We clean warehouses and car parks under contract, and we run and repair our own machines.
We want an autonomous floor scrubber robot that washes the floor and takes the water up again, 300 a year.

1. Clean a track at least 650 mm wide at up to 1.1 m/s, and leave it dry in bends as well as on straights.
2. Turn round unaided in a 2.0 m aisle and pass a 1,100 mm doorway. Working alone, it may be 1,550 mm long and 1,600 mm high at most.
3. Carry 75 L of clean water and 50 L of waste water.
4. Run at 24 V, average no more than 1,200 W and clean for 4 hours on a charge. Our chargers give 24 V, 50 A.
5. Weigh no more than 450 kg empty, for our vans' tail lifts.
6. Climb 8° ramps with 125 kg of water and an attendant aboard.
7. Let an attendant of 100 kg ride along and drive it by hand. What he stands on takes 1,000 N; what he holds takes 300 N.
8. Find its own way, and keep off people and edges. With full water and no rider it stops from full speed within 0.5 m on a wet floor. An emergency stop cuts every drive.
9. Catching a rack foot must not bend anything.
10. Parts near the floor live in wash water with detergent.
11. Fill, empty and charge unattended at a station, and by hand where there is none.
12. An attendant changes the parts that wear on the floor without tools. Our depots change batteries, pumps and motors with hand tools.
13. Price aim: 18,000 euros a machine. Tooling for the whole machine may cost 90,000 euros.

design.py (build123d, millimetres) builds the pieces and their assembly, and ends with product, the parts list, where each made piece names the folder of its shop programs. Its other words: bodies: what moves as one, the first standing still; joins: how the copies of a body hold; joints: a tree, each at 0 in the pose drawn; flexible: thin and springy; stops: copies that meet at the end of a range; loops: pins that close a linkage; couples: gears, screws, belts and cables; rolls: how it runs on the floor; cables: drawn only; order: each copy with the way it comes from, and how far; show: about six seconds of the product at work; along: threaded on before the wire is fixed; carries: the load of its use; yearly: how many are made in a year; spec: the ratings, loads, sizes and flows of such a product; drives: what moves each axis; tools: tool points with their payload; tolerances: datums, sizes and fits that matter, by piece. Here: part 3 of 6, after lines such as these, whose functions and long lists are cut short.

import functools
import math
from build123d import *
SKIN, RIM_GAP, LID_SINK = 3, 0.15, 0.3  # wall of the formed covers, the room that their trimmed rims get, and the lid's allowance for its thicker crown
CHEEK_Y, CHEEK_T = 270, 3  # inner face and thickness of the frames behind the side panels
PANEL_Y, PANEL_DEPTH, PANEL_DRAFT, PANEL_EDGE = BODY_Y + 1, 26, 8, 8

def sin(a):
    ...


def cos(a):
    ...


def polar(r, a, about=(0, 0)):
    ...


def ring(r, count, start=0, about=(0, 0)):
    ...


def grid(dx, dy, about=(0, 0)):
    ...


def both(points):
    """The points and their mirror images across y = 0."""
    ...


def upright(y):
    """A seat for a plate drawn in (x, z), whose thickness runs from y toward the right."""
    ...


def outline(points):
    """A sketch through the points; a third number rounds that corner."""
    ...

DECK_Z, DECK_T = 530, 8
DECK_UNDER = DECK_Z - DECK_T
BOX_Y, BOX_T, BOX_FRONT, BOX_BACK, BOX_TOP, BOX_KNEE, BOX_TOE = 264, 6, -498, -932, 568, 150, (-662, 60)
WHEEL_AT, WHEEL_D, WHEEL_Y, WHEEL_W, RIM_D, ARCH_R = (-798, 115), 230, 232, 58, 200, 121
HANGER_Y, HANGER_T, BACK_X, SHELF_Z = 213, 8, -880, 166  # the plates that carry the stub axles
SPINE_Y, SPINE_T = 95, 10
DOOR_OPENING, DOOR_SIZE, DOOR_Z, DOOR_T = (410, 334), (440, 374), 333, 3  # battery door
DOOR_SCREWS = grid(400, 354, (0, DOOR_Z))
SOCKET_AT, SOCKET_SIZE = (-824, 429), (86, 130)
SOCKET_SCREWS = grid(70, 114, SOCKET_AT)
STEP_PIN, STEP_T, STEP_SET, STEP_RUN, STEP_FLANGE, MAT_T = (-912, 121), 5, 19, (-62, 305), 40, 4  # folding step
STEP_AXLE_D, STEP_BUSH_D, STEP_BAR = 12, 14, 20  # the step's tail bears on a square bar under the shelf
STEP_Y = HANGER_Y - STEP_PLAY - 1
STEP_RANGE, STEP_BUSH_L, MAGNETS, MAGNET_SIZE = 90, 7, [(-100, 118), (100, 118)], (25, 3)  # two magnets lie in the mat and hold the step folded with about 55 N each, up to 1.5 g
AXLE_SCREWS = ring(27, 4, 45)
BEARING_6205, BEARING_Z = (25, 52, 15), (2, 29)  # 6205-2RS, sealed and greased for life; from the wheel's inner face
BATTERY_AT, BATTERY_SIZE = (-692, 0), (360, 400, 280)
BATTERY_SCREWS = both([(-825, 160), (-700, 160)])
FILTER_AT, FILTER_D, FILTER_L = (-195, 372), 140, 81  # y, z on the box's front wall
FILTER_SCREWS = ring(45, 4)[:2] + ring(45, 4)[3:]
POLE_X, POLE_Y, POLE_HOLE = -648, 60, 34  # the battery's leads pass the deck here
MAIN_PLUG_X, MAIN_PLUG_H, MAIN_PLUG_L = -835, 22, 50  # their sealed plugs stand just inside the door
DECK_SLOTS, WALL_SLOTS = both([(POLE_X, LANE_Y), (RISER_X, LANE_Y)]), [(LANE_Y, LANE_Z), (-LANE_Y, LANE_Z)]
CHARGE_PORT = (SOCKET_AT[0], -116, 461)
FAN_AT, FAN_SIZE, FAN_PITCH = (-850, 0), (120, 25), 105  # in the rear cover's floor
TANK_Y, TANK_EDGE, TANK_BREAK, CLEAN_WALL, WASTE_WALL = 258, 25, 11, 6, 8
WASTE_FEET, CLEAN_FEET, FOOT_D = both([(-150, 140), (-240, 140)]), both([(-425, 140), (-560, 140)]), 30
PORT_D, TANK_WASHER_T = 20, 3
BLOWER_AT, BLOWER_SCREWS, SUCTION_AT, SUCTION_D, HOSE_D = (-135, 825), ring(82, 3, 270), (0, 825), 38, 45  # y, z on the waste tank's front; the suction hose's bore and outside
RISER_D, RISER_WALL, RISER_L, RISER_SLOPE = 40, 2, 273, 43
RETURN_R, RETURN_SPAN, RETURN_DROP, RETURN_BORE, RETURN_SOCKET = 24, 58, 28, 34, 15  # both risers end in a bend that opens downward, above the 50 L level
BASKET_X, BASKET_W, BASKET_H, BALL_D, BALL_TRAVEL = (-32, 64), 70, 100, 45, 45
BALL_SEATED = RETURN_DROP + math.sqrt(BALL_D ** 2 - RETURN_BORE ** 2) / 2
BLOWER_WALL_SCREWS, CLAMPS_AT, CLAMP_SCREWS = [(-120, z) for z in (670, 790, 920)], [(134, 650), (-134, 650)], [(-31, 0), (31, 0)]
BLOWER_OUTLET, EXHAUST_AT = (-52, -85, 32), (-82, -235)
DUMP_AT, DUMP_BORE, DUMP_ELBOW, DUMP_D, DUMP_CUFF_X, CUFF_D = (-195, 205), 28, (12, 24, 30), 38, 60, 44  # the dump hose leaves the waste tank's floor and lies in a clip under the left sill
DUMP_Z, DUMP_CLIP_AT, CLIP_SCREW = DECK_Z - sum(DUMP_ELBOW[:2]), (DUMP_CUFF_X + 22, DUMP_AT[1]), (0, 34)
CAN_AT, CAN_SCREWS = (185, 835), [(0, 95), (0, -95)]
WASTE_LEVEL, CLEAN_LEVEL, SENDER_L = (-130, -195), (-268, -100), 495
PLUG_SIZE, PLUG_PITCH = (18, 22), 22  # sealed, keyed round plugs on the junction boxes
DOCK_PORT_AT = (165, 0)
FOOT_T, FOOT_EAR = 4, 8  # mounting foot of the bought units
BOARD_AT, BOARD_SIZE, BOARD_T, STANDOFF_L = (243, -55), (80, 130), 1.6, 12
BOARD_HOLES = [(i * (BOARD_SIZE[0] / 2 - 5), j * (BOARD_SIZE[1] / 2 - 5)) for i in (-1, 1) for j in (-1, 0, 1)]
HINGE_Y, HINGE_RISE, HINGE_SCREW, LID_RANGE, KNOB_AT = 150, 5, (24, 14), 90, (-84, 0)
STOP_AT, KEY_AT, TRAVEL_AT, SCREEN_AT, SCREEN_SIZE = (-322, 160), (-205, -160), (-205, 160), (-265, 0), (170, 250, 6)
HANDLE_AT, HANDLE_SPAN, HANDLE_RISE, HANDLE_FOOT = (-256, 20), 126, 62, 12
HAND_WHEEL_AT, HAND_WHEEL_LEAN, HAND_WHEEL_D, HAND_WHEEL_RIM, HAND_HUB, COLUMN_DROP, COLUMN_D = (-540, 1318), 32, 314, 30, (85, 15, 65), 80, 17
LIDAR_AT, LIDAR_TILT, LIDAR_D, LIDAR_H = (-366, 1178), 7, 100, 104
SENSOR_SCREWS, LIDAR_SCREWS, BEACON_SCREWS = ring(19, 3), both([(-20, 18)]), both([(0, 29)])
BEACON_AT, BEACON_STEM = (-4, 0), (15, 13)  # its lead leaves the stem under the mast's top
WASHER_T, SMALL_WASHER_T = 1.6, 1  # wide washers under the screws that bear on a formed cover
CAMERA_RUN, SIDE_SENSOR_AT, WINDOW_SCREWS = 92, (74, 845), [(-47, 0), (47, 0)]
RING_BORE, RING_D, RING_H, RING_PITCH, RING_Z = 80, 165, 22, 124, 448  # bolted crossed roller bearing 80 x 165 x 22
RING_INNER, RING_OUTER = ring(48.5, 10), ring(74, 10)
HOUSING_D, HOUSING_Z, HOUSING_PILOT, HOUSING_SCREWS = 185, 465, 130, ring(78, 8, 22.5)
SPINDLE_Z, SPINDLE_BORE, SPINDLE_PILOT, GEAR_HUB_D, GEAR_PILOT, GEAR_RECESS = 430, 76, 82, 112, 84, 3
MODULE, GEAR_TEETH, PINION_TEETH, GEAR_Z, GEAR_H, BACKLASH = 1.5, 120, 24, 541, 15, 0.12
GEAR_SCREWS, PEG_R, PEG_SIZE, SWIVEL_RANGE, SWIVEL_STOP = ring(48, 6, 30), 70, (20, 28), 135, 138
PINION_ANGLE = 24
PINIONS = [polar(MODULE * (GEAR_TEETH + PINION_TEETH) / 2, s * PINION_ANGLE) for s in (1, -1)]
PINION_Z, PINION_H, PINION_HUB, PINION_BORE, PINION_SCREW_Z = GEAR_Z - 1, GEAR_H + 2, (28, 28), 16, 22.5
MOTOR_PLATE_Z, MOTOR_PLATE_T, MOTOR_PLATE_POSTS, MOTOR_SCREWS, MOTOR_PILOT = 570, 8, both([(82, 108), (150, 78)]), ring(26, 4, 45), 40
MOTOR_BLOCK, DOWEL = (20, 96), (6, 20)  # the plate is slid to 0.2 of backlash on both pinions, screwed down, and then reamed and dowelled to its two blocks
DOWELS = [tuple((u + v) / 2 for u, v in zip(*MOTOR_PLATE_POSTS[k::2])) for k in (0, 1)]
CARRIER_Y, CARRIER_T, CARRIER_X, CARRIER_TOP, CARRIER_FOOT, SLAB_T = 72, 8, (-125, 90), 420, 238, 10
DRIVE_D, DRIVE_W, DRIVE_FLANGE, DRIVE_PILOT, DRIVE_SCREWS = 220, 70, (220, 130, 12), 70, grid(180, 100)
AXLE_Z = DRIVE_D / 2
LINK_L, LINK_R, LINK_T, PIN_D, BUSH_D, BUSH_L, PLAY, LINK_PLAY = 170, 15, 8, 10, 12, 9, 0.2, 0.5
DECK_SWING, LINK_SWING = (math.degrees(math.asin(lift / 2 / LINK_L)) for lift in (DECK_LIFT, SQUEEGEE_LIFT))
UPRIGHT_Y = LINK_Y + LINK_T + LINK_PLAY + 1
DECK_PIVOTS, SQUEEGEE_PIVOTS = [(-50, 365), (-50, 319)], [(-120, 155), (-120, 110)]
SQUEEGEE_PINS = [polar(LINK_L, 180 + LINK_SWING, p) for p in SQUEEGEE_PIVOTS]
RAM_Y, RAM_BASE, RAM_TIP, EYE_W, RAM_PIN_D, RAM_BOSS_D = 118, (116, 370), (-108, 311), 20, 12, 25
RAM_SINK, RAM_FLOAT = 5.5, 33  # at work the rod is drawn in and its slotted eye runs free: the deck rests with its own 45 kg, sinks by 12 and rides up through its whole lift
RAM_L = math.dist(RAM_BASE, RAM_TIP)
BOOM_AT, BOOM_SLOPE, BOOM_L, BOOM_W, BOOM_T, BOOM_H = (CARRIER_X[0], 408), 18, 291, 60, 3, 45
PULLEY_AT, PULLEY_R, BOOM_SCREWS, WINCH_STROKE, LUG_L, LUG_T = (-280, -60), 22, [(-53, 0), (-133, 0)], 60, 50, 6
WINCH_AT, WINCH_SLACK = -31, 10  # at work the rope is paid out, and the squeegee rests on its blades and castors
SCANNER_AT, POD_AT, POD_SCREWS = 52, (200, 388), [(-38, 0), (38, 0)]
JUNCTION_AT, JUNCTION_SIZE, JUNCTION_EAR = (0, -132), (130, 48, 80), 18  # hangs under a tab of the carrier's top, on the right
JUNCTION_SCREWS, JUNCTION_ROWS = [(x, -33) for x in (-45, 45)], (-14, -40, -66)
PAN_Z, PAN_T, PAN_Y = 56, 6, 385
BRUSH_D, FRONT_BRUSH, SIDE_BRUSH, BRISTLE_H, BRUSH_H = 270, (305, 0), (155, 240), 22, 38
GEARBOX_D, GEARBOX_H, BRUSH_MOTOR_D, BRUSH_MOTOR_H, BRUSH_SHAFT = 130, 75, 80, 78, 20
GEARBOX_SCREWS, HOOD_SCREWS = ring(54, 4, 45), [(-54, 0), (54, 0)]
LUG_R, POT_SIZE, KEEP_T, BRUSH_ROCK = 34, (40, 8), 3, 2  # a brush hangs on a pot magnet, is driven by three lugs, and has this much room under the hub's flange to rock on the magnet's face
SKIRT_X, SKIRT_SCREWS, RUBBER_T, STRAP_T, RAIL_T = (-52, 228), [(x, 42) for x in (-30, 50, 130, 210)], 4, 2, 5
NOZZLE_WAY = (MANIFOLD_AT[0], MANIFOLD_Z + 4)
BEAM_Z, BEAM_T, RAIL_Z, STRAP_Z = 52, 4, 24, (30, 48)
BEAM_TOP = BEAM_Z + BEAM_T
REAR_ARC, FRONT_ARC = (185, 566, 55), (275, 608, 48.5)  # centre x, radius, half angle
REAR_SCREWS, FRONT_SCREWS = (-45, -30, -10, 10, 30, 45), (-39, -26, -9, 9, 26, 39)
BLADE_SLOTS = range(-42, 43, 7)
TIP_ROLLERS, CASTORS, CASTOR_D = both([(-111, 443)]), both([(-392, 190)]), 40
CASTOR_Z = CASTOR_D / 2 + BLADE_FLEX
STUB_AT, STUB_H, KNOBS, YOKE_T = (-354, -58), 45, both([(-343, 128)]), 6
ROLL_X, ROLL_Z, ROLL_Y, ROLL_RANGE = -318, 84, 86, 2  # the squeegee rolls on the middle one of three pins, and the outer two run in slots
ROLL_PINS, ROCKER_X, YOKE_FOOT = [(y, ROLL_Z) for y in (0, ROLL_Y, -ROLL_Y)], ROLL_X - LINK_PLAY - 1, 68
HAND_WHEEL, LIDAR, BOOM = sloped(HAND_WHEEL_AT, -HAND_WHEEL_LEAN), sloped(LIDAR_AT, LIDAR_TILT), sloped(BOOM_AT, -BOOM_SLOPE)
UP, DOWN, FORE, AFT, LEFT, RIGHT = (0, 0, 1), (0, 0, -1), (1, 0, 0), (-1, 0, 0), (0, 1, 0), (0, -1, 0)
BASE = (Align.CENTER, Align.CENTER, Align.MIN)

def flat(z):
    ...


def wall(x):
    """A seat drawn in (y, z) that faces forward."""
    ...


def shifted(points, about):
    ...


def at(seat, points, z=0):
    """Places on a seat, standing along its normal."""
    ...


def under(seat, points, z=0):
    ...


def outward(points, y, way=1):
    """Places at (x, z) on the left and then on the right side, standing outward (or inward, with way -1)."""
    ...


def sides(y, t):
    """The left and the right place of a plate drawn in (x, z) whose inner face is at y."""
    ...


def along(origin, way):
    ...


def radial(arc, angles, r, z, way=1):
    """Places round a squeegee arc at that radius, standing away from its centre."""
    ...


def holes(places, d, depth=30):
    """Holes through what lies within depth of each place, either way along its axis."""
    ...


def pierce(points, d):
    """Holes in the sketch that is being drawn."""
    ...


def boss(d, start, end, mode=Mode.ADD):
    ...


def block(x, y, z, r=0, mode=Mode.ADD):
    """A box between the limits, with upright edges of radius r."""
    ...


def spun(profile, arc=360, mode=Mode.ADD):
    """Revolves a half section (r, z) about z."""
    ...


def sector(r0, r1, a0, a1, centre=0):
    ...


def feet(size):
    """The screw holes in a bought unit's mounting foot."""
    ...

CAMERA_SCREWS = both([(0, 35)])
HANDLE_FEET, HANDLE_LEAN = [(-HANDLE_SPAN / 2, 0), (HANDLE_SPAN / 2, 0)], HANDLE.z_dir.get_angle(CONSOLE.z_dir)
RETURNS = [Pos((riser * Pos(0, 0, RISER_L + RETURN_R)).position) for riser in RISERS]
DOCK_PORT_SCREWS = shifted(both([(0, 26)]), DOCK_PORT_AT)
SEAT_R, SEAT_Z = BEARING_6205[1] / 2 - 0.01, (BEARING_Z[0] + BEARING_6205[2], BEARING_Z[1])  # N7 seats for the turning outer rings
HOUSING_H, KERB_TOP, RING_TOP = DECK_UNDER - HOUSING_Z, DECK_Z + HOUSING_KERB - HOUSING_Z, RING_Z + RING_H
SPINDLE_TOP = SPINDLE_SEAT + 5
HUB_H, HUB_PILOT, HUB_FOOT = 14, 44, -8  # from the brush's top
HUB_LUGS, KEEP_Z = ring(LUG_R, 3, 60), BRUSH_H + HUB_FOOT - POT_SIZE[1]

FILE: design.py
# ================================================================ Squeegee


def make_squeegee_beam():
    tips = [[polar(r, 180 + s * a, (x, 0)) for s in (1, 0, -1)] for x, r, a in (REAR_ARC, FRONT_ARC)]
    with BuildPart() as beam:
        with BuildSketch():
            with BuildLine():
                for arc in tips:
                    ThreePointArc(*arc)
                for k in (0, 2):
                    Line(tips[0][k], tips[1][k])
            make_face()
            for x, y in TIP_ROLLERS:
                SlotCenterPoint((x - 14, y), (x, y), 24)
            for x, y in CASTORS:
                SlotCenterPoint((x + 24, y), (x, y), 30)
            pierce(TIP_ROLLERS, 8)
            pierce(KNOBS, 9)
            pierce(CASTORS, 8.5)
            pierce([STUB_AT], SUCTION_D - 3)
        extrude(amount=BEAM_T)
    return beam.part


def make_squeegee_band(arc, screws, r, t, z, d, slots=()):
    """A rolled strip on a squeegee arc: rail, blade or strap. The front blade has slots that let the water in."""
    with BuildPart() as band:
        extrude(flat(z[0]) * sector(r, r + t, 180 - arc[2], 180 + arc[2], arc[0]), z[1] - z[0], dir=UP)
        holes(radial(arc, screws, r, sum(STRAP_Z) / 2), d, 10)
        if slots:
            with Locations(*radial(arc, slots, r, z[0])):
                Box(2 * SLOT_SIZE[1], SLOT_SIZE[0], 20, mode=Mode.SUBTRACT)
    return band.part


SLOT_SIZE = (8, 10)
REAR_RAIL = (REAR_ARC, REAR_SCREWS, REAR_ARC[1] - RAIL_T, RAIL_T, (RAIL_Z, BEAM_Z), 5)
REAR_BLADE = (REAR_ARC, REAR_SCREWS, REAR_ARC[1], RUBBER_T, (0, BEAM_Z), 6)
REAR_STRAP = (REAR_ARC, REAR_SCREWS, REAR_ARC[1] + RUBBER_T, STRAP_T, STRAP_Z, 6)
FRONT_RAIL = (FRONT_ARC, FRONT_SCREWS, FRONT_ARC[1], RAIL_T, (RAIL_Z, BEAM_Z), 5)
FRONT_BLADE = (FRONT_ARC, FRONT_SCREWS, FRONT_ARC[1] - RUBBER_T, RUBBER_T, (0, BEAM_Z), 6, BLADE_SLOTS)
FRONT_STRAP = (FRONT_ARC, FRONT_SCREWS, FRONT_ARC[1] - RUBBER_T - STRAP_T, STRAP_T, STRAP_Z, 6)


def make_yoke_plate():
    """Its slots open to the rear: a tip that catches pulls the squeegee out from under its knobs with about 230 N."""
    half = [(-333, 94, 6), (-368, 102, 8), (-368, 150, 8), (-316, 150, 8)]
    with BuildPart() as plate:
        with BuildSketch():
            add(outline(half + [(x, -y, r) for x, y, r in half[::-1]]))
            for x, y in KNOBS:
                SlotCenterPoint((x - 20, y), (x, y), 9, mode=Mode.SUBTRACT)
        extrude(amount=YOKE_T)
    return plate.part


def make_rocker():
    """Stands on the yoke plate; its slots' ends stop the roll."""
    foot, y = BEAM_TOP + YOKE_T, ROLL_Y + 16
    with BuildPart() as rocker:
        with BuildSketch():
            add(outline([(-y, foot), (y, foot), (y, ROLL_Z + 19, 8), (-y, ROLL_Z + 19, 8)]))
            pierce(ROLL_PINS[:1], BUSH_D)
            with Locations(*ROLL_PINS[1:]):
                SlotOverall(round(BUSH_D + 2 * ROLL_Y * sin(ROLL_RANGE), 1), BUSH_D + 2 * PLAY, rotation=90, mode=Mode.SUBTRACT)
        extrude(amount=LINK_T)
    return rocker.part


def make_yoke_bar():
    with BuildPart() as bar:
        with BuildSketch():
            with Locations((0, YOKE_FOOT)):
                RectangleRounded(2 * ROLL_Y + 34, 40, 4, align=(Align.CENTER, Align.MIN))
            pierce(ROLL_PINS, 8)
        extrude(amount=LINK_T)
    return bar.part


def make_yoke_cheek():
    back = ROLL_X + LINK_T
    with BuildPart() as cheek:
        with BuildSketch():
            add(outline([(back, YOKE_FOOT), (-272, YOKE_FOOT, 12), (-272, 147, 12), (back, 147, 12)]))
            pierce(SQUEEGEE_PINS, BUSH_D)
        extrude(amount=LINK_T)
    return cheek.part


def make_io_board():
    with BuildPart() as board:
        with BuildSketch():
            Rectangle(*BOARD_SIZE)
            pierce(BOARD_HOLES, 3.2)
        extrude(amount=BOARD_T)
    return board.part


# ================================================================ Bought parts, drawn to their outer sizes

CAP_HEADS = {3: (5.5, 2.5), 4: (7, 3), 5: (8.5, 4), 6: (10, 5), 8: (13, 6), 10: (16, 8)}  # ISO 4762: head, key
BUTTON_HEADS = {4: (7.6, 2.2, 2.5), 5: (9.5, 2.75, 3), 6: (10.5, 3.3, 4)}  # ISO 7380: head, height, key
SHOULDER_SCREWS_7379 = {10: (8, 13, 16, 7), 12: (10, 16, 18, 9)}  # ISO 7379: thread, its length, head, height
NUTS = {4: (7, 3.8, 5), 5: (8, 4.7, 6.2), 8: (13, 6.8, 9.2), 22: (27, 5, 6)}  # across flats, height of the hexagon and of the collar


def hexagon(flats, z, height, mode=Mode.ADD):
    extrude(flat(z) * outline(ring(flats / 2 / cos(30), 6)), height, dir=UP, mode=mode)


@functools.cache
def make_cap_screw(d, length):
    head, key = CAP_HEADS[d]
    with BuildPart() as screw:
        spun([(0, -length), (d / 2 - 0.4, -length), (d / 2, 0.4 - length), (d / 2, 0), (head / 2, 0), (head / 2, d - 0.4), (head / 2 - 0.4, d), (0, d)])
        hexagon(key, d / 2, d, Mode.SUBTRACT)
    return screw.part


@functools.cache
def make_button_screw(d, length):
    head, height, key = BUTTON_HEADS[d]
    with BuildPart() as screw:
        spun([(0, -length), (d / 2 - 0.4, -length), (d / 2, 0.4 - length), (d / 2, 0), (head / 2, 0), (head / 2, 0.2 * height), (0.38 * head, 0.72 * height), (0.24 * head, height), (0, height)])
        hexagon(key, height / 3, height, Mode.SUBTRACT)
    return screw.part


@functools.cache
def make_shoulder_screw(length, d=PIN_D):
    thread, run, head, height = SHOULDER_SCREWS_7379[d]
    r, tip = thread / 2, -length - run
    with BuildPart() as screw:
        spun([(0, tip), (r - 0.6, tip), (r, tip + 0.6), (r, -length), (d / 2 - 0.01, -length), (d / 2 - 0.01, 0), (head / 2, 0), (head / 2, height - 0.6), (head / 2 - 0.6, height), (0, height)])
        hexagon(d / 2, 3, height, Mode.SUBTRACT)
    return screw.part


def make_hex_bolt(length):  # ISO 4017, M8
    with BuildPart() as bolt:
        spun([(0, -length), (3.4, -length), (4, 0.6 - length), (4, 0), (0, 0)])
        hexagon(NUTS[8][0], 0, 5.3)
    return bolt.part


def make_set_screw():
    with BuildPart() as screw:
        spun([(0, -6), (1.75, -6), (2.5, -5.25), (2.5, 0), (0, 0)])
        hexagon(2.5, -3, 3, Mode.SUBTRACT)
    return screw.part


@functools.cache
def make_nut(d):
    with BuildPart() as nut:
        hexagon(NUTS[d][0], 0, NUTS[d][1])
        Cylinder(0.45 * NUTS[d][0], NUTS[d][2], align=BASE)
        holes([Location()], d)
    return nut.part


def make_bush(length=BUSH_L, bore=PIN_D, d=BUSH_D):
    with BuildPart() as bush:
        spun([(bore / 2 + 0.03, 1 - length), (d / 2, 1 - length), (d / 2, 0), (d / 2 + 3, 0), (d / 2 + 3, 1), (bore / 2 + 0.03, 1)])
    return bush.part


def make_wheel_bearing(outer):
    bore, d, w = BEARING_6205
    with BuildPart() as bearing:
        spun([(16.85, 0), (d / 2, 0, 1), (d / 2, w, 1), (16.85, w)] if outer else [(bore / 2, 0, 1), (16.8, 0), (16.8, w), (bore / 2, w, 1)])
    return bearing.part


def make_tyre():
    with BuildPart() as tyre:
        spun([(RIM_D / 2 + 0.05, 0), (WHEEL_D / 2, 0, 7), (WHEEL_D / 2, WHEEL_W, 7), (RIM_D / 2 + 0.05, WHEEL_W)])
    return tyre.part


def make_hub_cap():
    with BuildPart() as cap:
        spun([(23, -5), (SEAT_R + 0.2, -5), (SEAT_R + 0.2, 0), (29, 0), (29, 11, 5), (0, 11), (0, 9), (23, 9)])
    return cap.part


def make_swivel_ring(outer):
    p, h, c = RING_PITCH / 2, 6.2, RING_H / 2  # the row of crossed rollers is drawn as a ridge on the inner ring
    with BuildPart() as race:
        if outer:
            spun([(p + 0.25, 0), (RING_D / 2 - 1, 0), (RING_D / 2, 1), (RING_D / 2, RING_H - 1), (RING_D / 2 - 1, RING_H), (p + 0.25, RING_H), (p + 0.25, c + h), (p + 0.25 + h, c), (p + 0.25, c - h)])
            holes(at(Plane.XY, RING_OUTER), 5.5)
            holes(at(Plane.XY, RING_OUTER), 9.5, 5.4)
        else:
            spun([(RING_BORE / 2 + 1, 0), (p - 0.25, 0), (p - 0.25, c - h), (p, c - h), (p + h, c), (p, c + h), (p - 0.25, c + h), (p - 0.25, RING_H), (RING_BORE / 2, RING_H), (RING_BORE / 2, 1)])
            holes(at(Plane.XY, RING_INNER), 5.5)
    return race.part


def make_flange_unit(profile):
    """The steering gearmotor or the angle sensor: a can with a pilot and four tapped holes."""
    with BuildPart() as can:
        spun([(PINION_BORE / 2 + 0.05, -4), (MOTOR_PILOT / 2, -4), (MOTOR_PILOT / 2, 0), *profile, (0, profile[-1][1]), (0, 31), (PINION_BORE / 2 + 0.05, 31)])
        holes(at(Plane.XY, MOTOR_SCREWS), 5, 12)
    return can.part


def make_keyed_shaft(d, z, key, key_z, tap=0, collar=None, thread=8):
    with BuildPart() as shaft:
        boss(d - 0.02, (0, 0, z[0]), (0, 0, z[1]))
        block((0, key[1] - 0.3), (0.01 - key[0] / 2, key[0] / 2 - 0.01), key_z)
        if collar:
            boss(collar[0], (0, 0, collar[1]), (0, 0, collar[2]))
        if tap:
            holes(at(flat(tap), [(0, 0)]), thread, 20)
    return shaft.part


def make_drive_unit():
    x, y, t = DRIVE_FLANGE
    with BuildPart() as unit:
        block((-x / 2, x / 2), (-y / 2, y / 2), (CARRIER_FOOT - t, CARRIER_FOOT), 12)
        boss(DRIVE_PILOT, (0, 0, CARRIER_FOOT), (0, 0, CARRIER_FOOT + 5))
        block((-55, 55), (40, 64), (AXLE_Z, CARRIER_FOOT - t), 6)
        for d, y0, y1 in ((100, -37, 37), (150, 37, 80), (110, 80, 130), (60, 130, 138.5), (126, -37, -125), (134, -125, -133.5), (65, -133.5, -166.5)):  # hub, gearing, brake, motor, encoder
            boss(d, (0, y0, AXLE_Z), (0, y1, AXLE_Z))
        for u, v in ring(54, 6):
            boss(10, (u, -130, AXLE_Z + v), (u, -138, AXLE_Z + v))
        block((-30, 30), (-122, -66), (160, 192), 6)  # terminal box
        block((-130, -50), (108, 114), (AXLE_Z - 6, AXLE_Z + 6))  # the brake's release lever, which latches up for pushing
        boss(20, (-130, 111, AXLE_Z), (-165, 111, AXLE_Z))
        holes(at(flat(CARRIER_FOOT), DRIVE_SCREWS), 11)
    return unit.part


def make_drive_wheel():
    with BuildPart() as wheel:
        spun([(50.05, -DRIVE_W / 2), (DRIVE_D / 2, -DRIVE_W / 2, 6), (DRIVE_D / 2, DRIVE_W / 2, 6), (50.05, DRIVE_W / 2)])
        for s in (1, -1):  # sipes lead the water out from under the tread
            with Locations((0, 0, s * (DRIVE_W / 2 - 11))), PolarLocations(DRIVE_D / 2, 24, 7.5):
                Box(8, 3, 32, rotation=(25 * s, 0, 0), mode=Mode.SUBTRACT)
    return wheel.part


def make_brush_motor():
    r, top = BRUSH_SHAFT / 2 + 0.05, GEARBOX_H + BRUSH_MOTOR_H
    with BuildPart() as motor:
        spun([(r, -PAN_T), (25, -PAN_T), (25, 0), (GEARBOX_D / 2, 0), (GEARBOX_D / 2, GEARBOX_H, 4), (BRUSH_MOTOR_D / 2, GEARBOX_H), (BRUSH_MOTOR_D / 2, top, 6), (0, top), (0, 40), (r, 40)])
        holes(at(Plane.XY, GEARBOX_SCREWS), 8, 18)
        holes(at(flat(GEARBOX_H), HOOD_SCREWS), 6, 12)
    return motor.part


def make_brush():
    """Pushed down at its rim it peels off the magnet, and slides out under the raised deck."""
    cup, floor = HUB_PILOT / 2 + 1, KEEP_Z - KEEP_T
    with BuildPart() as brush:
        spun([(62, 0), (BRUSH_D / 2, 0), (BRUSH_D / 2 - 5, BRISTLE_H), (BRUSH_D / 2 - 2, BRISTLE_H), (BRUSH_D / 2 - 2, BRUSH_H, 4), (114, BRUSH_H), (112, BRUSH_H - 8), (90, BRUSH_H - 8), (88, BRUSH_H),
              (cup + 1, BRUSH_H), (cup, BRUSH_H - 2), (cup, floor), (0, floor), (0, floor - 3), (cup + 3, floor - 3), (cup + 3, BRISTLE_H), (66, BRISTLE_H)])
        holes(at(flat(BRUSH_H), ring(LUG_R, 6)), 15, BRUSH_H - BRISTLE_H)
        holes(at(Plane.XY, ring(101, 8)), 12, BRUSH_H)  # the trough under the nozzle drains into the bristles
    return brush.part


def make_deck_ram():
    with BuildPart() as ram:
        boss(24, (0, 0, PLAY - EYE_W / 2), (0, 0, EYE_W / 2 - PLAY))
        block((0, 16), (-10, 10), (PLAY - EYE_W / 2, EYE_W / 2 - PLAY))
        block((14, 52), (-62, 22), (-18, 18), 8)  # gearbox
        extrude(wall(52) * outline([(y, z, 7) for y, z in ((-17, -17), (17, -17), (17, 17), (-17, 17))]), 140, dir=FORE)
        boss(42, (52, -40, 0), (138, -40, 0))  # motor
        boss(20, (138, -40, 0), (145, -40, 0))
        boss(20.1, (70, 0, 0), (200, 0, 0), Mode.SUBTRACT)
        holes([Location()], RAM_PIN_D + 0.1)
    return ram.part


def make_ram_rod():
    """The deck actuator's rod along x; its slotted eye runs out from the origin."""
    with BuildPart() as rod:
        boss(20, (80 - RAM_L, 0, 0), (-7, 0, 0))
        for d, mode in ((24, Mode.ADD), (RAM_PIN_D + 0.1, Mode.SUBTRACT)):
            with BuildSketch(), Locations((RAM_FLOAT / 2, 0)):
                SlotCenterToCenter(RAM_FLOAT, d)
            extrude(amount=EYE_W / 2 - PLAY * (mode == Mode.ADD), both=True, mode=mode)
    return rod.part


ROPE_Z, WINCH_TIP, TERMINAL_L = PULLEY_AT[1] + PULLEY_R, -222, 30  # paid right out, the terminal ends 4 short of the pulley's rims
WINCH_ROD = [(3, 0), (10, 0), (10, WINCH_TIP - WINCH_AT + 74), (0, WINCH_TIP - WINCH_AT + 74), (0, -15), (3, -15)]
ROPE_TERMINAL = [(0, -12), (3, -12), (3, 0), (5, 0), (5, 5), (3.15, 5), (3.15, TERMINAL_L), (0, TERMINAL_L)]


def make_squeegee_ram():
    x = WINCH_AT
    with BuildPart() as ram:
        block((x - 36, x), (-18, 18), (ROPE_Z - 60, -BOOM_T), 6)
        block((x - 116, x - 88), (-14, 14), (ROPE_Z, -BOOM_T), 4)
        extrude(wall(x - 36) * outline([(y, ROPE_Z + z, 7) for y, z in ((-17, -17), (17, -17), (17, 17), (-17, 17))]), 92, dir=AFT)
        boss(42, (x - 36, 0, ROPE_Z - 40), (x - 108, 0, ROPE_Z - 40))
        boss(20, (x - 108, 0, ROPE_Z - 40), (x - 115, 0, ROPE_Z - 40))
        boss(20.1, (x - 12, 0, ROPE_Z), (x - 132, 0, ROPE_Z), Mode.SUBTRACT)
        holes(at(flat(-BOOM_T), BOOM_SCREWS), 6, 13)
    return ram.part


def make_pulley():
    w = BOOM_W / 2 - BOOM_T - 0.5
    with BuildPart() as pulley:
        spun([(5.1, -w), (9, -w), (9, -6), (PULLEY_R + 4, -6), (PULLEY_R + 4, -4), (PULLEY_R - 1.6, -1.6), (PULLEY_R - 1.6, 1.6), (PULLEY_R + 4, 4), (PULLEY_R + 4, 6), (9, 6), (9, w), (5.1, w)])
    return pulley.part


def make_star_knob(stud=True):
    """With a stud, or with a threaded bush."""
    with BuildPart() as knob:
        spun([*([(0, -20), (4, -20)] if stud else [(0, 14), (4, 14)]), (4, 0), (8, 0), (8, 13), (20, 15), (20, 25, 3), (0, 25)])
        holes(at(flat(20), ring(23, 6)), 14, 8)
    return knob.part


def make_castor_fork():
    axle = CASTOR_Z - BEAM_Z
    with BuildPart() as fork:
        block((-11, 11), (-11, 11), (axle - 7, 0), 2)
        block((-12, 12), (-8, 8), (axle - 8, -4), mode=Mode.SUBTRACT)
        boss(8, (0, 0, 0), (0, 0, 16))
        boss(6, (0, -13, axle), (0, 13, axle))
    return fork.part


def make_castor_wheel():
    with BuildPart() as wheel:
        spun([(3.05, -7.5), (CASTOR_D / 2, -7.5, 4), (CASTOR_D / 2, 7.5, 4), (3.05, 7.5)])
    return wheel.part


def make_round_part(profile):
    """A fitting, knob or button that is one half section."""
    with BuildPart() as part:
        spun(profile)
    return part.part


MAGNET = [(0, 0), (MAGNET_SIZE[0] / 2, 0), (MAGNET_SIZE[0] / 2, MAGNET_SIZE[1]), (0, MAGNET_SIZE[1])]
POT_MAGNET = [(3.3, 0), (POT_SIZE[0] / 2, 0), (POT_SIZE[0] / 2, POT_SIZE[1]), (6, POT_SIZE[1]), (6, 4), (3.3, 4)]
BRUSH_PLATE = [(0, 0), (HUB_PILOT / 2 + 1, 0), (HUB_PILOT / 2 + 1, KEEP_T), (0, KEEP_T)]
DOWEL_PIN = [(0, 0), (DOWEL[0] / 2 - 0.6, 0), (DOWEL[0] / 2, 0.6), (DOWEL[0] / 2, DOWEL[1] - 0.6), (DOWEL[0] / 2 - 0.6, DOWEL[1]), (0, DOWEL[1])]
THUMB_SCREW = [(0, -12), (2.5, -12), (2.5, 0), (5, 0), (5, 7.5), (10, 7.5), (10, 11.5, 0.5), (0, 11.5)]
TANK_FOOT = [(0, 0), (FOOT_D / 2, 0), (FOOT_D / 2, DECK_T), (4, DECK_T), (4, DECK_T + 14), (0, DECK_T + 14)]
PUSH_FIT = [(PORT_D / 2, 0), (14, 0), (14, 4), (10, 4), (10, 20), (6, 20), (6, 6), (4.5, 6)]  # takes a 12 tube
TANK_FITTING = [(4.5, -CLEAN_WALL), (PORT_D / 2, -CLEAN_WALL), *PUSH_FIT]
STRAINER = [(4.5, -WASTE_WALL), (8, -WASTE_WALL), (8, -88), (0, -88), (0, -90), (PORT_D / 2 - 0.5, -90), (PORT_D / 2, -WASTE_WALL), *PUSH_FIT]  # its mesh is not drawn
PROBE_HEAD = [(4, -13), (PORT_D / 2 - 1.6, -11), (PORT_D / 2 - 1.6, 2), (14, 2), (14, 5), (0, 5)]  # squeezes its seal by a fifth
LEVEL_SWITCH = [(0, -46), (7.5, -46), (7.5, -24), (4, -24), *PROBE_HEAD]
LEVEL_SENDER = [(0, -SENDER_L), (4, -SENDER_L), (4, -60), (7.5, -60), (7.5, -24), (4, -24), *PROBE_HEAD]
DUMP_CUFF = [(16, 0), (CUFF_D / 2, 0), (CUFF_D / 2, 48), (CUFF_D / 2 + 3, 48), (CUFF_D / 2 + 3, 66, 3), (0, 66), (0, 60), (16, 60)]
NOZZLE = [(2, -10), (6, -10), (6, 0), (9, 0), (9, 5), (7, 5), (7, 18), (4, 18), (4, 5), (2, 5)]  # takes an 8 tube
MANIFOLD = [(2, -10), (6, -10), (6, 0), (16, 0), (16, 40, 3), (8, 40), (8, 54), (5, 54), (5, 40), (2, 40)]  # takes a 10 tube
STUD_FOOT = PANEL_Y + PANEL_DEPTH - SKIN - CHEEK_Y
PANEL_STUD = [(0, -8), (3, -8), (4.7, -3), (4.7, -2), (4, -2), (4, CHEEK_T + 2), (7, CHEEK_T + 2), (7, STUD_FOOT - 3), (15, STUD_FOOT - 3), (15, STUD_FOOT), (0, STUD_FOOT)]
LID_KNOB = [(3, 0), (7, 0), (7, 5), (12, 8), (12, 15, 4), (0, 15), (0, 11), (3, 11)]
STOP_BODY = [(0, -45), (11, -45), (11, 0), (15, 0), (15, 10), (9.1, 10), (9.1, 0), (0, 0)]
STOP_HEAD = [(0, 5), (9, 5), (9, 17), (20, 21), (20, 28, 4), (0, 30)]
KEY_SWITCH = [(0, -40), (11, -40), (11, 0), (15, 0), (15, 5), (9, 8), (9, 13), (0, 13)]
TRAVEL_SWITCH = [(0, -40), (11, -40), (11, 0), (15, 0), (15, 4), (11, 6), (11, 11, 2), (0, 11)]
PROJECTION_LAMP = [(0, -16), (11, -16), (11, 0), (19, 0), (16, 24, 3), (0, 24)]
STEERING_MOTOR = [(31, 0), (31, 90), (29, 90), (29, 185), (25, 185), (25, 205)]
ANGLE_SENSOR = [(31, 0), (31, 32), (29, 32), (29, 62)]


RUBBER_GROMMET_HOLE = 12  # hole in the panel
RUBBER_GROMMET_T = 3  # panel thickness
RUBBER_GROMMET_BORE = 8  # bore
RUBBER_GROMMET_OD = 16  # flange diameter
RUBBER_GROMMET_F = 2  # flange thickness, each side
RUBBER_GROMMET_H = 7  # height over all


def make_panel_grommet():
    with BuildPart() as grommet:
        with Locations((0, 0, RUBBER_GROMMET_F / 2), (0, 0, -RUBBER_GROMMET_T - RUBBER_GROMMET_F / 2)):
            Cylinder(RUBBER_GROMMET_OD / 2, RUBBER_GROMMET_F)
        fillet(grommet.edges(), 0.4 * RUBBER_GROMMET_F)
        with Locations((0, 0, -RUBBER_GROMMET_T / 2)):
            Cylinder(RUBBER_GROMMET_HOLE / 2, RUBBER_GROMMET_T)  # the groove that the panel sits in
        with Locations((0, 0, RUBBER_GROMMET_F)):
            Cylinder(RUBBER_GROMMET_BORE / 2, RUBBER_GROMMET_H, align=(Align.CENTER, Align.CENTER, Align.MAX), mode=Mode.SUBTRACT)
        fillet(grommet.edges().filter_by(GeomType.CIRCLE).filter_by(lambda e: abs(e.radius - RUBBER_GROMMET_BORE / 2) < 0.01), 0.2 * RUBBER_GROMMET_F)
    return grommet.part


def make_cable_grommet(size, t):
    """Lines a round hole or a slot in a plate of that thickness."""
    with BuildPart() as grommet:
        for grow, z, height, mode in ((0, 0, t, Mode.ADD), (3, -2, 2, Mode.ADD), (3, t, 2, Mode.ADD), (-4, -2, t + 4, Mode.SUBTRACT)):
            with BuildSketch(flat(z)):
                if size[0] > size[1]:
                    SlotOverall(size[0] + grow, size[1] + grow)
                else:
                    Circle((size[0] + grow) / 2)
            extrude(amount=height, mode=mode)
    return grommet.part


def make_elbow(bore, leg, bend, tail, flange, cuff):
    """A spin-weld elbow that turns toward -y and ends in a hose cuff."""
    with BuildPart() as elbow:
        boss(cuff, (0, -bend - 8, leg + bend), (0, -bend - tail, leg + bend))
        boss(flange, (0, 0, 0), (0, 0, 4))
        for d, mode in ((bore + 8, Mode.ADD), (bore, Mode.SUBTRACT)):
            boss(d, (0, 0, 0), (0, 0, leg), mode)
            revolve(Face(Wire.make_circle(d / 2, flat(leg))), Axis((0, -bend, leg), FORE), 90, mode=mode)
            boss(d, (0, -bend, leg + bend), (0, -bend - tail, leg + bend), mode)
    return elbow.part


def return_bend(side):
    """Takes a riser's end, and turns its air way to one side and down."""
    back = Vector(cos(RISER_SLOPE), 0, -sin(RISER_SLOPE))
    mouth = back * (RETURN_R + RETURN_SOCKET)
    with BuildLine(mode=Mode.PRIVATE) as path:
        FilletPolyline(mouth, (0, 0, 0), (0, side * RETURN_SPAN, 0), (0, side * RETURN_SPAN, -RETURN_DROP), radius=RETURN_R)
    for d, mode in ((RISER_D + 5, Mode.ADD), (RETURN_BORE, Mode.SUBTRACT)):
        sweep(Face(Wire.make_circle(d / 2, Plane(mouth, z_dir=back))), path.line, mode=mode)
    boss(RISER_D, mouth, back * RETURN_R, Mode.SUBTRACT)


def make_debris_basket():  # the basket unhooks from its bend and lifts out through the hatch; of its 2 mm mesh only some slots are drawn
    (back, front), y, top = BASKET_X, (RETURN_SPAN - BASKET_W / 2 + 1, RETURN_SPAN + BASKET_W / 2), 3 - RETURN_DROP
    with BuildPart() as basket:
        block(BASKET_X, y, (top - BASKET_H, top), 10)
        block((back + 2, front - 2), (y[0] + 2, y[1] - 2), (top - BASKET_H + 2, -RETURN_DROP), 8, Mode.SUBTRACT)
        block((RETURN_R, front - 2), (y[0] + 2, y[1] - 2), (-RETURN_DROP, top), 8, Mode.SUBTRACT)
        with Locations(((back + front) / 2, RETURN_SPAN, top - BASKET_H)), GridLocations(8, 0, 9, 1):
            Box(2, 2 * BASKET_W, BASKET_H, mode=Mode.SUBTRACT)
        return_bend(1)
    return basket.part

def make_float_cage():  # the cage twists off its bend; its mesh sock is not drawn
    floor, r = -BALL_SEATED - BALL_TRAVEL - BALL_D / 2, BALL_D / 2 + 3
    with BuildPart() as cage:
        boss(2 * r + 5, (0, -RETURN_SPAN, -RETURN_DROP), (0, -RETURN_SPAN, 3 - RETURN_DROP))
        boss(2 * r + 5, (0, -RETURN_SPAN, floor), (0, -RETURN_SPAN, floor - 3))
        for x, y in ring(r, 4, 45, (0, -RETURN_SPAN)):
            boss(4, (x, y, floor), (x, y, -RETURN_DROP))
        return_bend(-1)
    return cage.part


def make_float_ball():
    with BuildPart() as ball:
        Sphere(BALL_D / 2)
    return ball.part


def make_neck(d, wall):
    """The threaded ring of a screw cap, welded into a hole of that diameter."""
    with BuildPart() as neck:
        spun([(d / 2 - 4, -wall), (d / 2, -wall), (d / 2, 0), (d / 2 + 8, 0), (d / 2 + 8, 4), (d / 2, 4), (d / 2, 16), (d / 2 - 4, 16)])
    return neck.part


def make_screw_cap(d):
    with BuildPart() as cap:
        spun([(0, 16), (d / 2, 16), (d / 2, 6), (d / 2 + 4, 6), (d / 2 + 4, 20, 2), (0, 20)])
        block((-5, 5), (-0.4 * d, 0.4 * d), (20, 30), 4)
    return cap.part


def make_drain_cock():
    with BuildPart() as cock:
        spun([(7, -CLEAN_WALL), (PORT_D / 2, -CLEAN_WALL), (PORT_D / 2, 0), (18, 0), (18, 4), (13, 4), (13, 50), (9.5, 50), (9.5, 66), (7, 66)])
        boss(8, (0, 12, 36), (0, 16, 36))
        block((-11, 11), (15, 18), (30, 42))
    return cock.part


def make_hose_clip():
    """Hangs under the deck, about the cuff's axis along x; it opens downward."""
    r, top = CUFF_D / 2, DECK_UNDER - DUMP_Z
    with BuildPart() as clip:
        extrude(wall(-10) * sector(r, r + 3, -35, 215), 20, dir=FORE)
        block((-10, 10), (-12, CLIP_SCREW[1] + 8), (top - FOOT_T, top), 3)
        holes(at(flat(top), [CLIP_SCREW]), 5.5, FOOT_T + 1)
    return clip.part


def make_cable_clamp():
    with BuildPart() as clamp:
        block((-38, 38), (-10, 10), (0, FOOT_T), 3)
        block((-23, 23), (-10, 10), (FOOT_T, 15))
        block((-20, 20), (-10, 10), (2.5, 12.5), mode=Mode.SUBTRACT)
        holes(at(Plane.XY, CLAMP_SCREWS), 5.5)
    return clamp.part


def make_blower():
    with BuildPart() as blower:
        spun([(18, 0), (91, 0), (91, 6), (72, 6), (72, 62, 10), (46, 62), (46, 132, 8), (0, 132), (0, 30), (18, 30)])
        boss(SUCTION_D - 6, (BLOWER_OUTLET[0], 0, BLOWER_OUTLET[2]), BLOWER_OUTLET)
        holes(at(Plane.XY, BLOWER_SCREWS), 5.5, 7)
    return blower.part


def make_detergent_can():
    with BuildPart() as can:
        block((-20, 20), (-107, 107), (0, 6), 8)
        block((-65, 65), (-82, 82), (0, 90), 18)
        boss(36, (32, 80, 55), (32, 100, 55))
        holes(at(Plane.XY, CAN_SCREWS), 5.5, 7)
    return can.part


def make_water_filter():
    r = FILTER_D / 2
    with BuildPart() as housing:
        spun([(0, 0), (r - 3, 0), (r - 3, FILTER_L - 8, 4), (r / 2, FILTER_L - 2), (0, FILTER_L)])
        for x in (0, 35):
            boss(18, (x, 40, 43), (x, r + 10, 43))  # push-fit sockets
        holes(at(Plane.XY, FILTER_SCREWS), 6, 14)
    return housing.part


def make_battery():
    x, y, z = BATTERY_SIZE
    with BuildPart() as battery:
        block((-x / 2, x / 2), (-y / 2, y / 2), (0, z), 10)
        for u, v in both([(MAIN_PLUG_X - BATTERY_AT[0], POLE_Y)]):  # right-angle plugs, which lift off by 20 when their buttons are pressed
            boss(26, (u, v, z), (u, v, z + MAIN_PLUG_H + 11))
            boss(18, (u, v, z + MAIN_PLUG_H), (u + MAIN_PLUG_L, v, z + MAIN_PLUG_H))
        u, v = CHARGE_PORT[0] - BATTERY_AT[0], CHARGE_PORT[1]
        block((u - 20, u + 20), (v - 15, v + 15), (z, z + 26), 4)  # charging plugs
        holes(at(Plane.XY, shifted(BATTERY_SCREWS, (-BATTERY_AT[0], 0))), 8, 18)
    return battery.part


def make_charging_socket():
    x, y = SOCKET_SIZE[0] / 2, SOCKET_SIZE[1] / 2
    with BuildPart() as socket:
        block((-x, x), (-y, y), (0, 3), 5)
        block((17 - x, x - 17), (17 - y, y - 17), (-32, 0), 5)
        block((20 - x, x - 20), (-8, y - 20), (-14, 3), 4, Mode.SUBTRACT)
        holes(at(Plane.XY, shifted(SOCKET_SCREWS, (-SOCKET_AT[0], -SOCKET_AT[1]))), 5.5, 4)
    return socket.part


def make_socket_flap():  # drawn open, without its hinge
    with BuildPart() as flap:
        block((-30, 30), (-46, -16), (3, 9), 4)
    return flap.part


def make_fan():  # the rotor is drawn as its hub
    side, t = FAN_SIZE
    with BuildPart() as fan:
        block((-side / 2, side / 2), (-side / 2, side / 2), (0, t), 6)
        holes([Location()], side - 4)
        boss(42, (0, 0, 3), (0, 0, t))
        with Locations(flat(t - 3)):
            Box(side - 2, 5, 3, align=BASE)
            Box(5, side - 2, 3, align=BASE)
        holes(at(Plane.XY, grid(FAN_PITCH, FAN_PITCH)), 4.3)
    return fan.part


def make_unit(size, kind="box", hole=5.5):
    """A unit on its mounting foot: a plain case, a finned driver, a pump with its motor, or a box with eight plugs."""
    x, y, z = size[0] / 2, size[1] / 2, size[2]
    inner = x - 2 * FOOT_EAR
    with BuildPart() as unit:
        block((-x, x), (-y, y), (0, FOOT_T), 4)
        if kind == "pump":
            block((-inner, 45 - inner), (2 - y, y - 2), (FOOT_T, z), 10)
            boss(62, (40 - inner, 0, z / 2), (inner, 0, z / 2))
        elif kind == "plugs":
            block((-inner, inner), (1 - y, y - 1), (FOOT_T, z - PLUG_SIZE[1]), 3)
            with Locations((0, 0, z - PLUG_SIZE[1])), GridLocations(PLUG_PITCH, PLUG_PITCH, 4, 2):
                Cylinder(PLUG_SIZE[0] / 2 - 2, PLUG_SIZE[1], align=BASE)
        else:
            block((-inner, inner), (1 - y, y - 1), (FOOT_T, z), 3)
        if kind == "computer":
            boss(10, (inner, y - 40, z / 2), (inner + 60, y - 40, z / 2))  # aerial
        if kind in ("finned", "computer"):
            with Locations((0, 0, z)), GridLocations(0, 14, 1, int(2 * y / 14) - 1):
                Box(2 * x, 8, 20, mode=Mode.SUBTRACT)
        holes(at(Plane.XY, feet(size)), hole, FOOT_T + 1)
    return unit.part


def make_dock_coupling():
    """Hangs under the deck: the fill and the drain elbow, over two charging contacts."""
    with BuildPart() as dock:
        block((-18, 18), (-36, 36), (-FOOT_T, 0), 5)
        block((-14, 14), (-17, 17), (-36, -FOOT_T), 4)
        for y in (-8.5, 8.5):
            boss(16, (0, y, -20), (22, y, -20))
            revolve(Face(Wire.make_circle(8, Plane((22, y, -20), z_dir=FORE))), Axis((22, 0, -34), LEFT), 90)
            boss(16, (36, y, -34), (36, y, -46))
            block((-10, 10), (y - 5, y + 5), (-38, -36))
        holes(at(Plane.XY, shifted(DOCK_PORT_SCREWS, (-DOCK_PORT_AT[0], 0))), 5.5, FOOT_T + 1)
    return dock.part


def make_hinge_leaf(moving):
    s, knuckles = (1, [(-12, 12)]) if moving else (-1, [(-25, -12.2), (12.2, 25)])
    with BuildPart() as leaf:
        block(sorted((s * 6, s * 33)), (-25, 25), (0, 3), 2)
        for y in knuckles:
            block(sorted((0, s * 8)), y, (0.2, 3))
            boss(2 * HINGE_RISE - 0.4, (0, y[0], HINGE_RISE), (0, y[1], HINGE_RISE))
        boss(5 + 0.06 * moving, (0, -20, HINGE_RISE), (0, 20, HINGE_RISE), Mode.SUBTRACT if moving else Mode.ADD)
        holes(at(Plane.XY, both([(s * HINGE_SCREW[0], HINGE_SCREW[1])])), 5.5)
    return leaf.part


def make_screen():
    x, y, t = SCREEN_SIZE
    with BuildPart() as screen:
        block((-x / 2, x / 2), (-y / 2 + 10, y / 2 - 10), (0, t), 8)
        block((14 - x / 2, x / 2 - 14), (24 - y / 2, y / 2 - 24), (t - 1, t), 2, Mode.SUBTRACT)
        boss(22, (0, 0, 0), (0, 0, -22))
    return screen.part


def make_grab_handle():
    x = HANDLE_SPAN / 2
    with BuildPart() as handle:
        with BuildLine(Plane.XZ) as path:
            FilletPolyline((-x, 0), (-x, HANDLE_RISE), (x, HANDLE_RISE), (x, 0), radius=20)
        sweep(Face(Wire.make_circle(9, Plane((-x, 0, 0)))), path.line)
        holes(at(Plane.XY, HANDLE_FEET), 6.6, HANDLE_FOOT)
        holes(at(flat(HANDLE_FOOT + HANDLE_RISE), HANDLE_FEET), 11, HANDLE_RISE)
    return handle.part


def make_lidar():
    r = LIDAR_D / 2
    with BuildPart() as lidar:
        spun([(0, 0), (r, 0, 3), (r, 27), (r - 4, 27), (r - 4, 77), (r, 77), (r, LIDAR_H, 3), (0, LIDAR_H)])
        holes(at(Plane.XY, LIDAR_SCREWS), 5, 10)
    return lidar.part


def make_beacon():
    with BuildPart() as beacon:
        spun([(0, -BEACON_STEM[1]), (BEACON_STEM[0] / 2, -BEACON_STEM[1]), (BEACON_STEM[0] / 2, 0), (34, 0), (34, 3), (23, 3), (23, 12), (35, 18), (35, 42, 10), (0, 45)])
        holes(at(Plane.XY, BEACON_SCREWS), 5.5, 4)
        holes(at(flat(26), BEACON_SCREWS), 10.5, 23)
    return beacon.part


def make_steering_sensor():
    with BuildPart() as sensor:
        spun([(0, -32), (25, -32), (25, 0), (COLUMN_D / 2 + 0.05, 0), (COLUMN_D / 2 + 0.05, -22), (0, -22)])
        holes(at(Plane.XY, SENSOR_SCREWS), 5, 10)
    return sensor.part


HAND_KEY = (5, 10.8)


def make_hand_wheel():
    d, top, bottom = HAND_HUB
    r = (HAND_WHEEL_D - HAND_WHEEL_RIM) / 2
    with BuildPart() as wheel:
        spun([(r + i * HAND_WHEEL_RIM / 2, j * HAND_WHEEL_RIM / 2, 14) for i, j in ((-1, -1), (1, -1), (1, 1), (-1, 1))])
        spun([(COLUMN_D / 2, -bottom), (d / 2, -bottom, 3), (d / 2, -top + 12, 8), (16, -top + 12), (16, -35), (COLUMN_D / 2, -35)])
        for a in (90, 180, 270):
            boss(22, (*polar(30, a), -18), (*polar(r, a), -1))
        block((0, HAND_KEY[1]), (-HAND_KEY[0] / 2, HAND_KEY[0] / 2), (-bottom, -35), mode=Mode.SUBTRACT)
    return wheel.part


def make_depth_camera():
    with BuildPart() as camera:
        extrude(upright(0) * outline([(26, 0), (16, 28, 3), (-32, 5, 2), (-32, 0)]), 52, both=True)
        holes(at(Plane.XY, CAMERA_SCREWS), 5, 10)
    return camera.part


def make_side_window():
    with BuildPart() as window:
        block((-54, 54), (-15, 15), (0, 3), 6)
        block((-40, 40), (-9, 9), (2, 3), 3, Mode.SUBTRACT)
        holes(at(Plane.XY, WINDOW_SCREWS), 4.5)
    return window.part


def make_scanner():
    with BuildPart() as scanner:
        spun([(0, 0), (27, 0), (27, 12), (25, 12), (20, 52, 3), (0, 52)])
        holes(at(Plane.XY, both([(0, 16)])), 5, 10)
    return scanner.part


def make_side_pod(side):
    """An inverted cone on a foot; its y is up on the right side and down on the left."""
    with BuildPart() as pod:
        block((-46, 46), (-13, 13), (0, FOOT_T), 4)
        block((-20, 20), (-10, 10), (FOOT_T, 22))
        with Locations(along((0, -14 * side, 36), (0, side, 0))):
            Cone(26, 31, 54, align=BASE)
        holes(at(Plane.XY, POD_SCREWS), 5.5, FOOT_T + 1)
    return pod.part


def make_junction_box():
    """Hangs from its top face, with six plugs at each end."""
    x, y, h = JUNCTION_SIZE[0] / 2, JUNCTION_SIZE[1] / 2, JUNCTION_SIZE[2]
    with BuildPart() as box:
        block((-x, x), (-y, y), (-h, 0), 3)
        block((-x, x), (-y - JUNCTION_EAR, 0), (-FOOT_T, 0), 3)
        for v, z in ((s * PLUG_PITCH / 2, z) for s in (1, -1) for z in JUNCTION_ROWS):
            boss(PLUG_SIZE[0], (-x - PLUG_SIZE[1], v, z), (x + PLUG_SIZE[1], v, z))
        holes(at(Plane.XY, JUNCTION_SCREWS), 6.6, FOOT_T + 1)
    return box.part


# ================================================================ Where each copy stands

HERE = [Location()]
MOTOR_SEAT = flat(MOTOR_PLATE_Z + MOTOR_PLATE_T)
PINION_PLACES = [Pos(x, y, PINION_Z) * Rot(0, 0, s * PINION_ANGLE + 180 / PINION_TEETH) for (x, y), s in zip(PINIONS, (1, -1))]
LINKS = [(p, -DECK_SWING) for p in DECK_PIVOTS] + [(p, 180 + LINK_SWING) for p in SQUEEGEE_PIVOTS]
MOTOR_BLOCKS = [Plane((*centre, (DECK_Z + MOTOR_PLATE_Z) / 2), Vector(UP).cross(Vector(end) - Vector(centre)), Vector(end) - Vector(centre)) for centre, end in zip(DOWELS, MOTOR_PLATE_POSTS)]
WINCH_END = Location(BOOM) * along((WINCH_TIP, 0, ROPE_Z), AFT)
BALL_AT = RETURNS[0] * Pos(0, -RETURN_SPAN, -BALL_SEATED - BALL_TRAVEL)
TANK_FEET = WASTE_FEET + CLEAN_FEET

PLACES = {
    # Frame
    "Deck plate": [Pos(0, 0, DECK_UNDER)],
    "Box side left": sides(BOX_Y, BOX_T)[:1],
    "Box side right": sides(BOX_Y, BOX_T)[1:],
    "Front wall": HERE,
    "Back wall": [Location(wall(BACK_X - BOX_T))],
    "Axle hanger": sides(HANGER_Y, HANGER_T),
    "Battery shelf": [Pos(0, 0, SHELF_Z - BOX_T)],
    "Spine": sides(SPINE_Y, SPINE_T),
    "Step bar": [Pos(STEP_PIN[0] - STEP_RUN[0] + 2 - STEP_BAR / 2, HANGER_Y, STEP_PIN[1] + STEP_SET + STEP_BAR / 2) * Rot(90, 0, 0)],
    "Motor block": [Location(seat.offset(-MOTOR_BLOCK[1] / 2)) for seat in MOTOR_BLOCKS],
    "Pole grommet": at(flat(DECK_UNDER), both([(POLE_X, POLE_Y)])),
    "Deck grommet": [p * Rot(0, 0, 90) for p in at(flat(DECK_UNDER), DECK_SLOTS)],
    "Wall grommet": at(wall(BOX_FRONT - BOX_T), WALL_SLOTS),
    "Exhaust grommet": at(flat(DECK_UNDER), [EXHAUST_AT]),
    "Lead grommet": outward([CHARGE_PORT[::2]], HANGER_Y)[1:] + outward([NOZZLE_WAY], UPRIGHT_Y),
    "Battery door": [Location(wall(BACK_X - BOX_T - DOOR_T))],
    "Door screw": under(wall(BACK_X - BOX_T - DOOR_T), DOOR_SCREWS),
    "Step": [Pos(STEP_PIN[0], 0, STEP_PIN[1])],
    "Step mat": at(wall(STEP_PIN[0] + STEP_SET), [(0, STEP_PIN[1] + STEP_RUN[1] / 2)]),
    "Step magnet": at(wall(STEP_PIN[0] + STEP_SET), shifted(MAGNETS, (0, STEP_PIN[1] + STEP_RUN[1] / 2))),
    "Step bush": outward([STEP_PIN], STEP_Y),
    "Step axle": outward([STEP_PIN], -HANGER_Y - HANGER_T)[:1],
    "Step washer": outward([STEP_PIN], HANGER_Y + HANGER_T),
    "Step screw, thread lock": outward([STEP_PIN], HANGER_Y + HANGER_T + WASHER_T),
    # Rear wheels
    "Stub axle": outward([WHEEL_AT], HANGER_Y),
    "Axle screw, thread lock": outward(shifted(AXLE_SCREWS, WHEEL_AT), HANGER_Y - 10, -1),
    "Wheel centre": outward([WHEEL_AT], WHEEL_Y),
    "Tyre": outward([WHEEL_AT], WHEEL_Y),
    "Wheel bearing inner ring": [p for z in BEARING_Z for p in outward([WHEEL_AT], WHEEL_Y + z)],
    "Wheel bearing outer ring": [p for z in BEARING_Z for p in outward([WHEEL_AT], WHEEL_Y + z)],
    "Bearing spacer": outward([WHEEL_AT], WHEEL_Y + SEAT_Z[0]),
    "Wheel washer": outward([WHEEL_AT], WHEEL_Y + BEARING_Z[1] + BEARING_6205[2]),
    "Wheel screw, thread lock": outward([WHEEL_AT], WHEEL_Y + BEARING_Z[1] + BEARING_6205[2] + 2.5),
    "Hub cap": outward([WHEEL_AT], WHEEL_Y + WHEEL_W - 8),
    # Swivel and steering
    "Swivel housing": [Pos(0, 0, HOUSING_Z)],
    "Housing screw, thread lock": at(flat(DECK_Z), HOUSING_SCREWS),
    "Swivel bearing outer ring": [Pos(0, 0, RING_Z)],
    "Swivel bearing inner ring": [Pos(0, 0, RING_Z)],
    "Outer ring screw": under(flat(RING_Z + 5.4), RING_OUTER),
    "Spindle": [Pos(0, 0, SPINDLE_Z)],
    "Gear hub": [Pos(0, 0, RING_TOP)],
    "Swivel bush": [Pos(0, 0, GEAR_Z + GEAR_H), Pos(0, 0, SPINDLE_Z + SPINDLE_TOP)],
    "Inner ring screw": under(flat(SPINDLE_Z), RING_INNER),
    "Swivel gear": [Pos(0, 0, GEAR_Z)],
    "Gear screw, thread lock": at(flat(GEAR_Z + GEAR_H), GEAR_SCREWS),
    "Stop peg": [Pos(-PEG_R, 0, GEAR_Z + GEAR_H)],
    "Peg screw, thread lock": [Pos(-PEG_R, 0, GEAR_Z + GEAR_H + PEG_SIZE[1])],
    "Motor plate": [Pos(0, 0, MOTOR_PLATE_Z)],
    "Motor plate screw": at(flat(MOTOR_PLATE_Z + MOTOR_PLATE_T), MOTOR_PLATE_POSTS),
    "Motor plate dowel": at(MOTOR_SEAT, DOWELS, -DOWEL[1]),
    "Steering motor": at(MOTOR_SEAT, PINIONS[:1]),
    "Steering motor shaft": [p * Pos(0, 0, MOTOR_SEAT.origin.Z - PINION_Z) for p in PINION_PLACES[:1]],
    "Swivel encoder": at(MOTOR_SEAT, PINIONS[1:]),
    "Swivel encoder shaft": [p * Pos(0, 0, MOTOR_SEAT.origin.Z - PINION_Z) for p in PINION_PLACES[1:]],
    "Steering motor screw": under(flat(MOTOR_PLATE_Z), [p for centre in PINIONS for p in shifted(MOTOR_SCREWS, centre)]),
    "Pinion": PINION_PLACES,
    "Pinion set screw, thread lock": [p * along((-PINION_HUB[0] / 2, 0, PINION_SCREW_Z), AFT) for p in PINION_PLACES],
    # Head carrier
    "Carrier top": [Pos(0, 0, CARRIER_TOP)],
    "Carrier side": sides(CARRIER_Y, CARRIER_T),
    "Carrier foot": [Pos(0, 0, CARRIER_FOOT)],
    "Carrier back": [Location(wall(CARRIER_X[0]))],
    "Boom side": [Location(BOOM) * p for p in sides(BOOM_W / 2 - BOOM_T, BOOM_T)],
    "Boom top": [Location(BOOM.offset(-BOOM_T))],
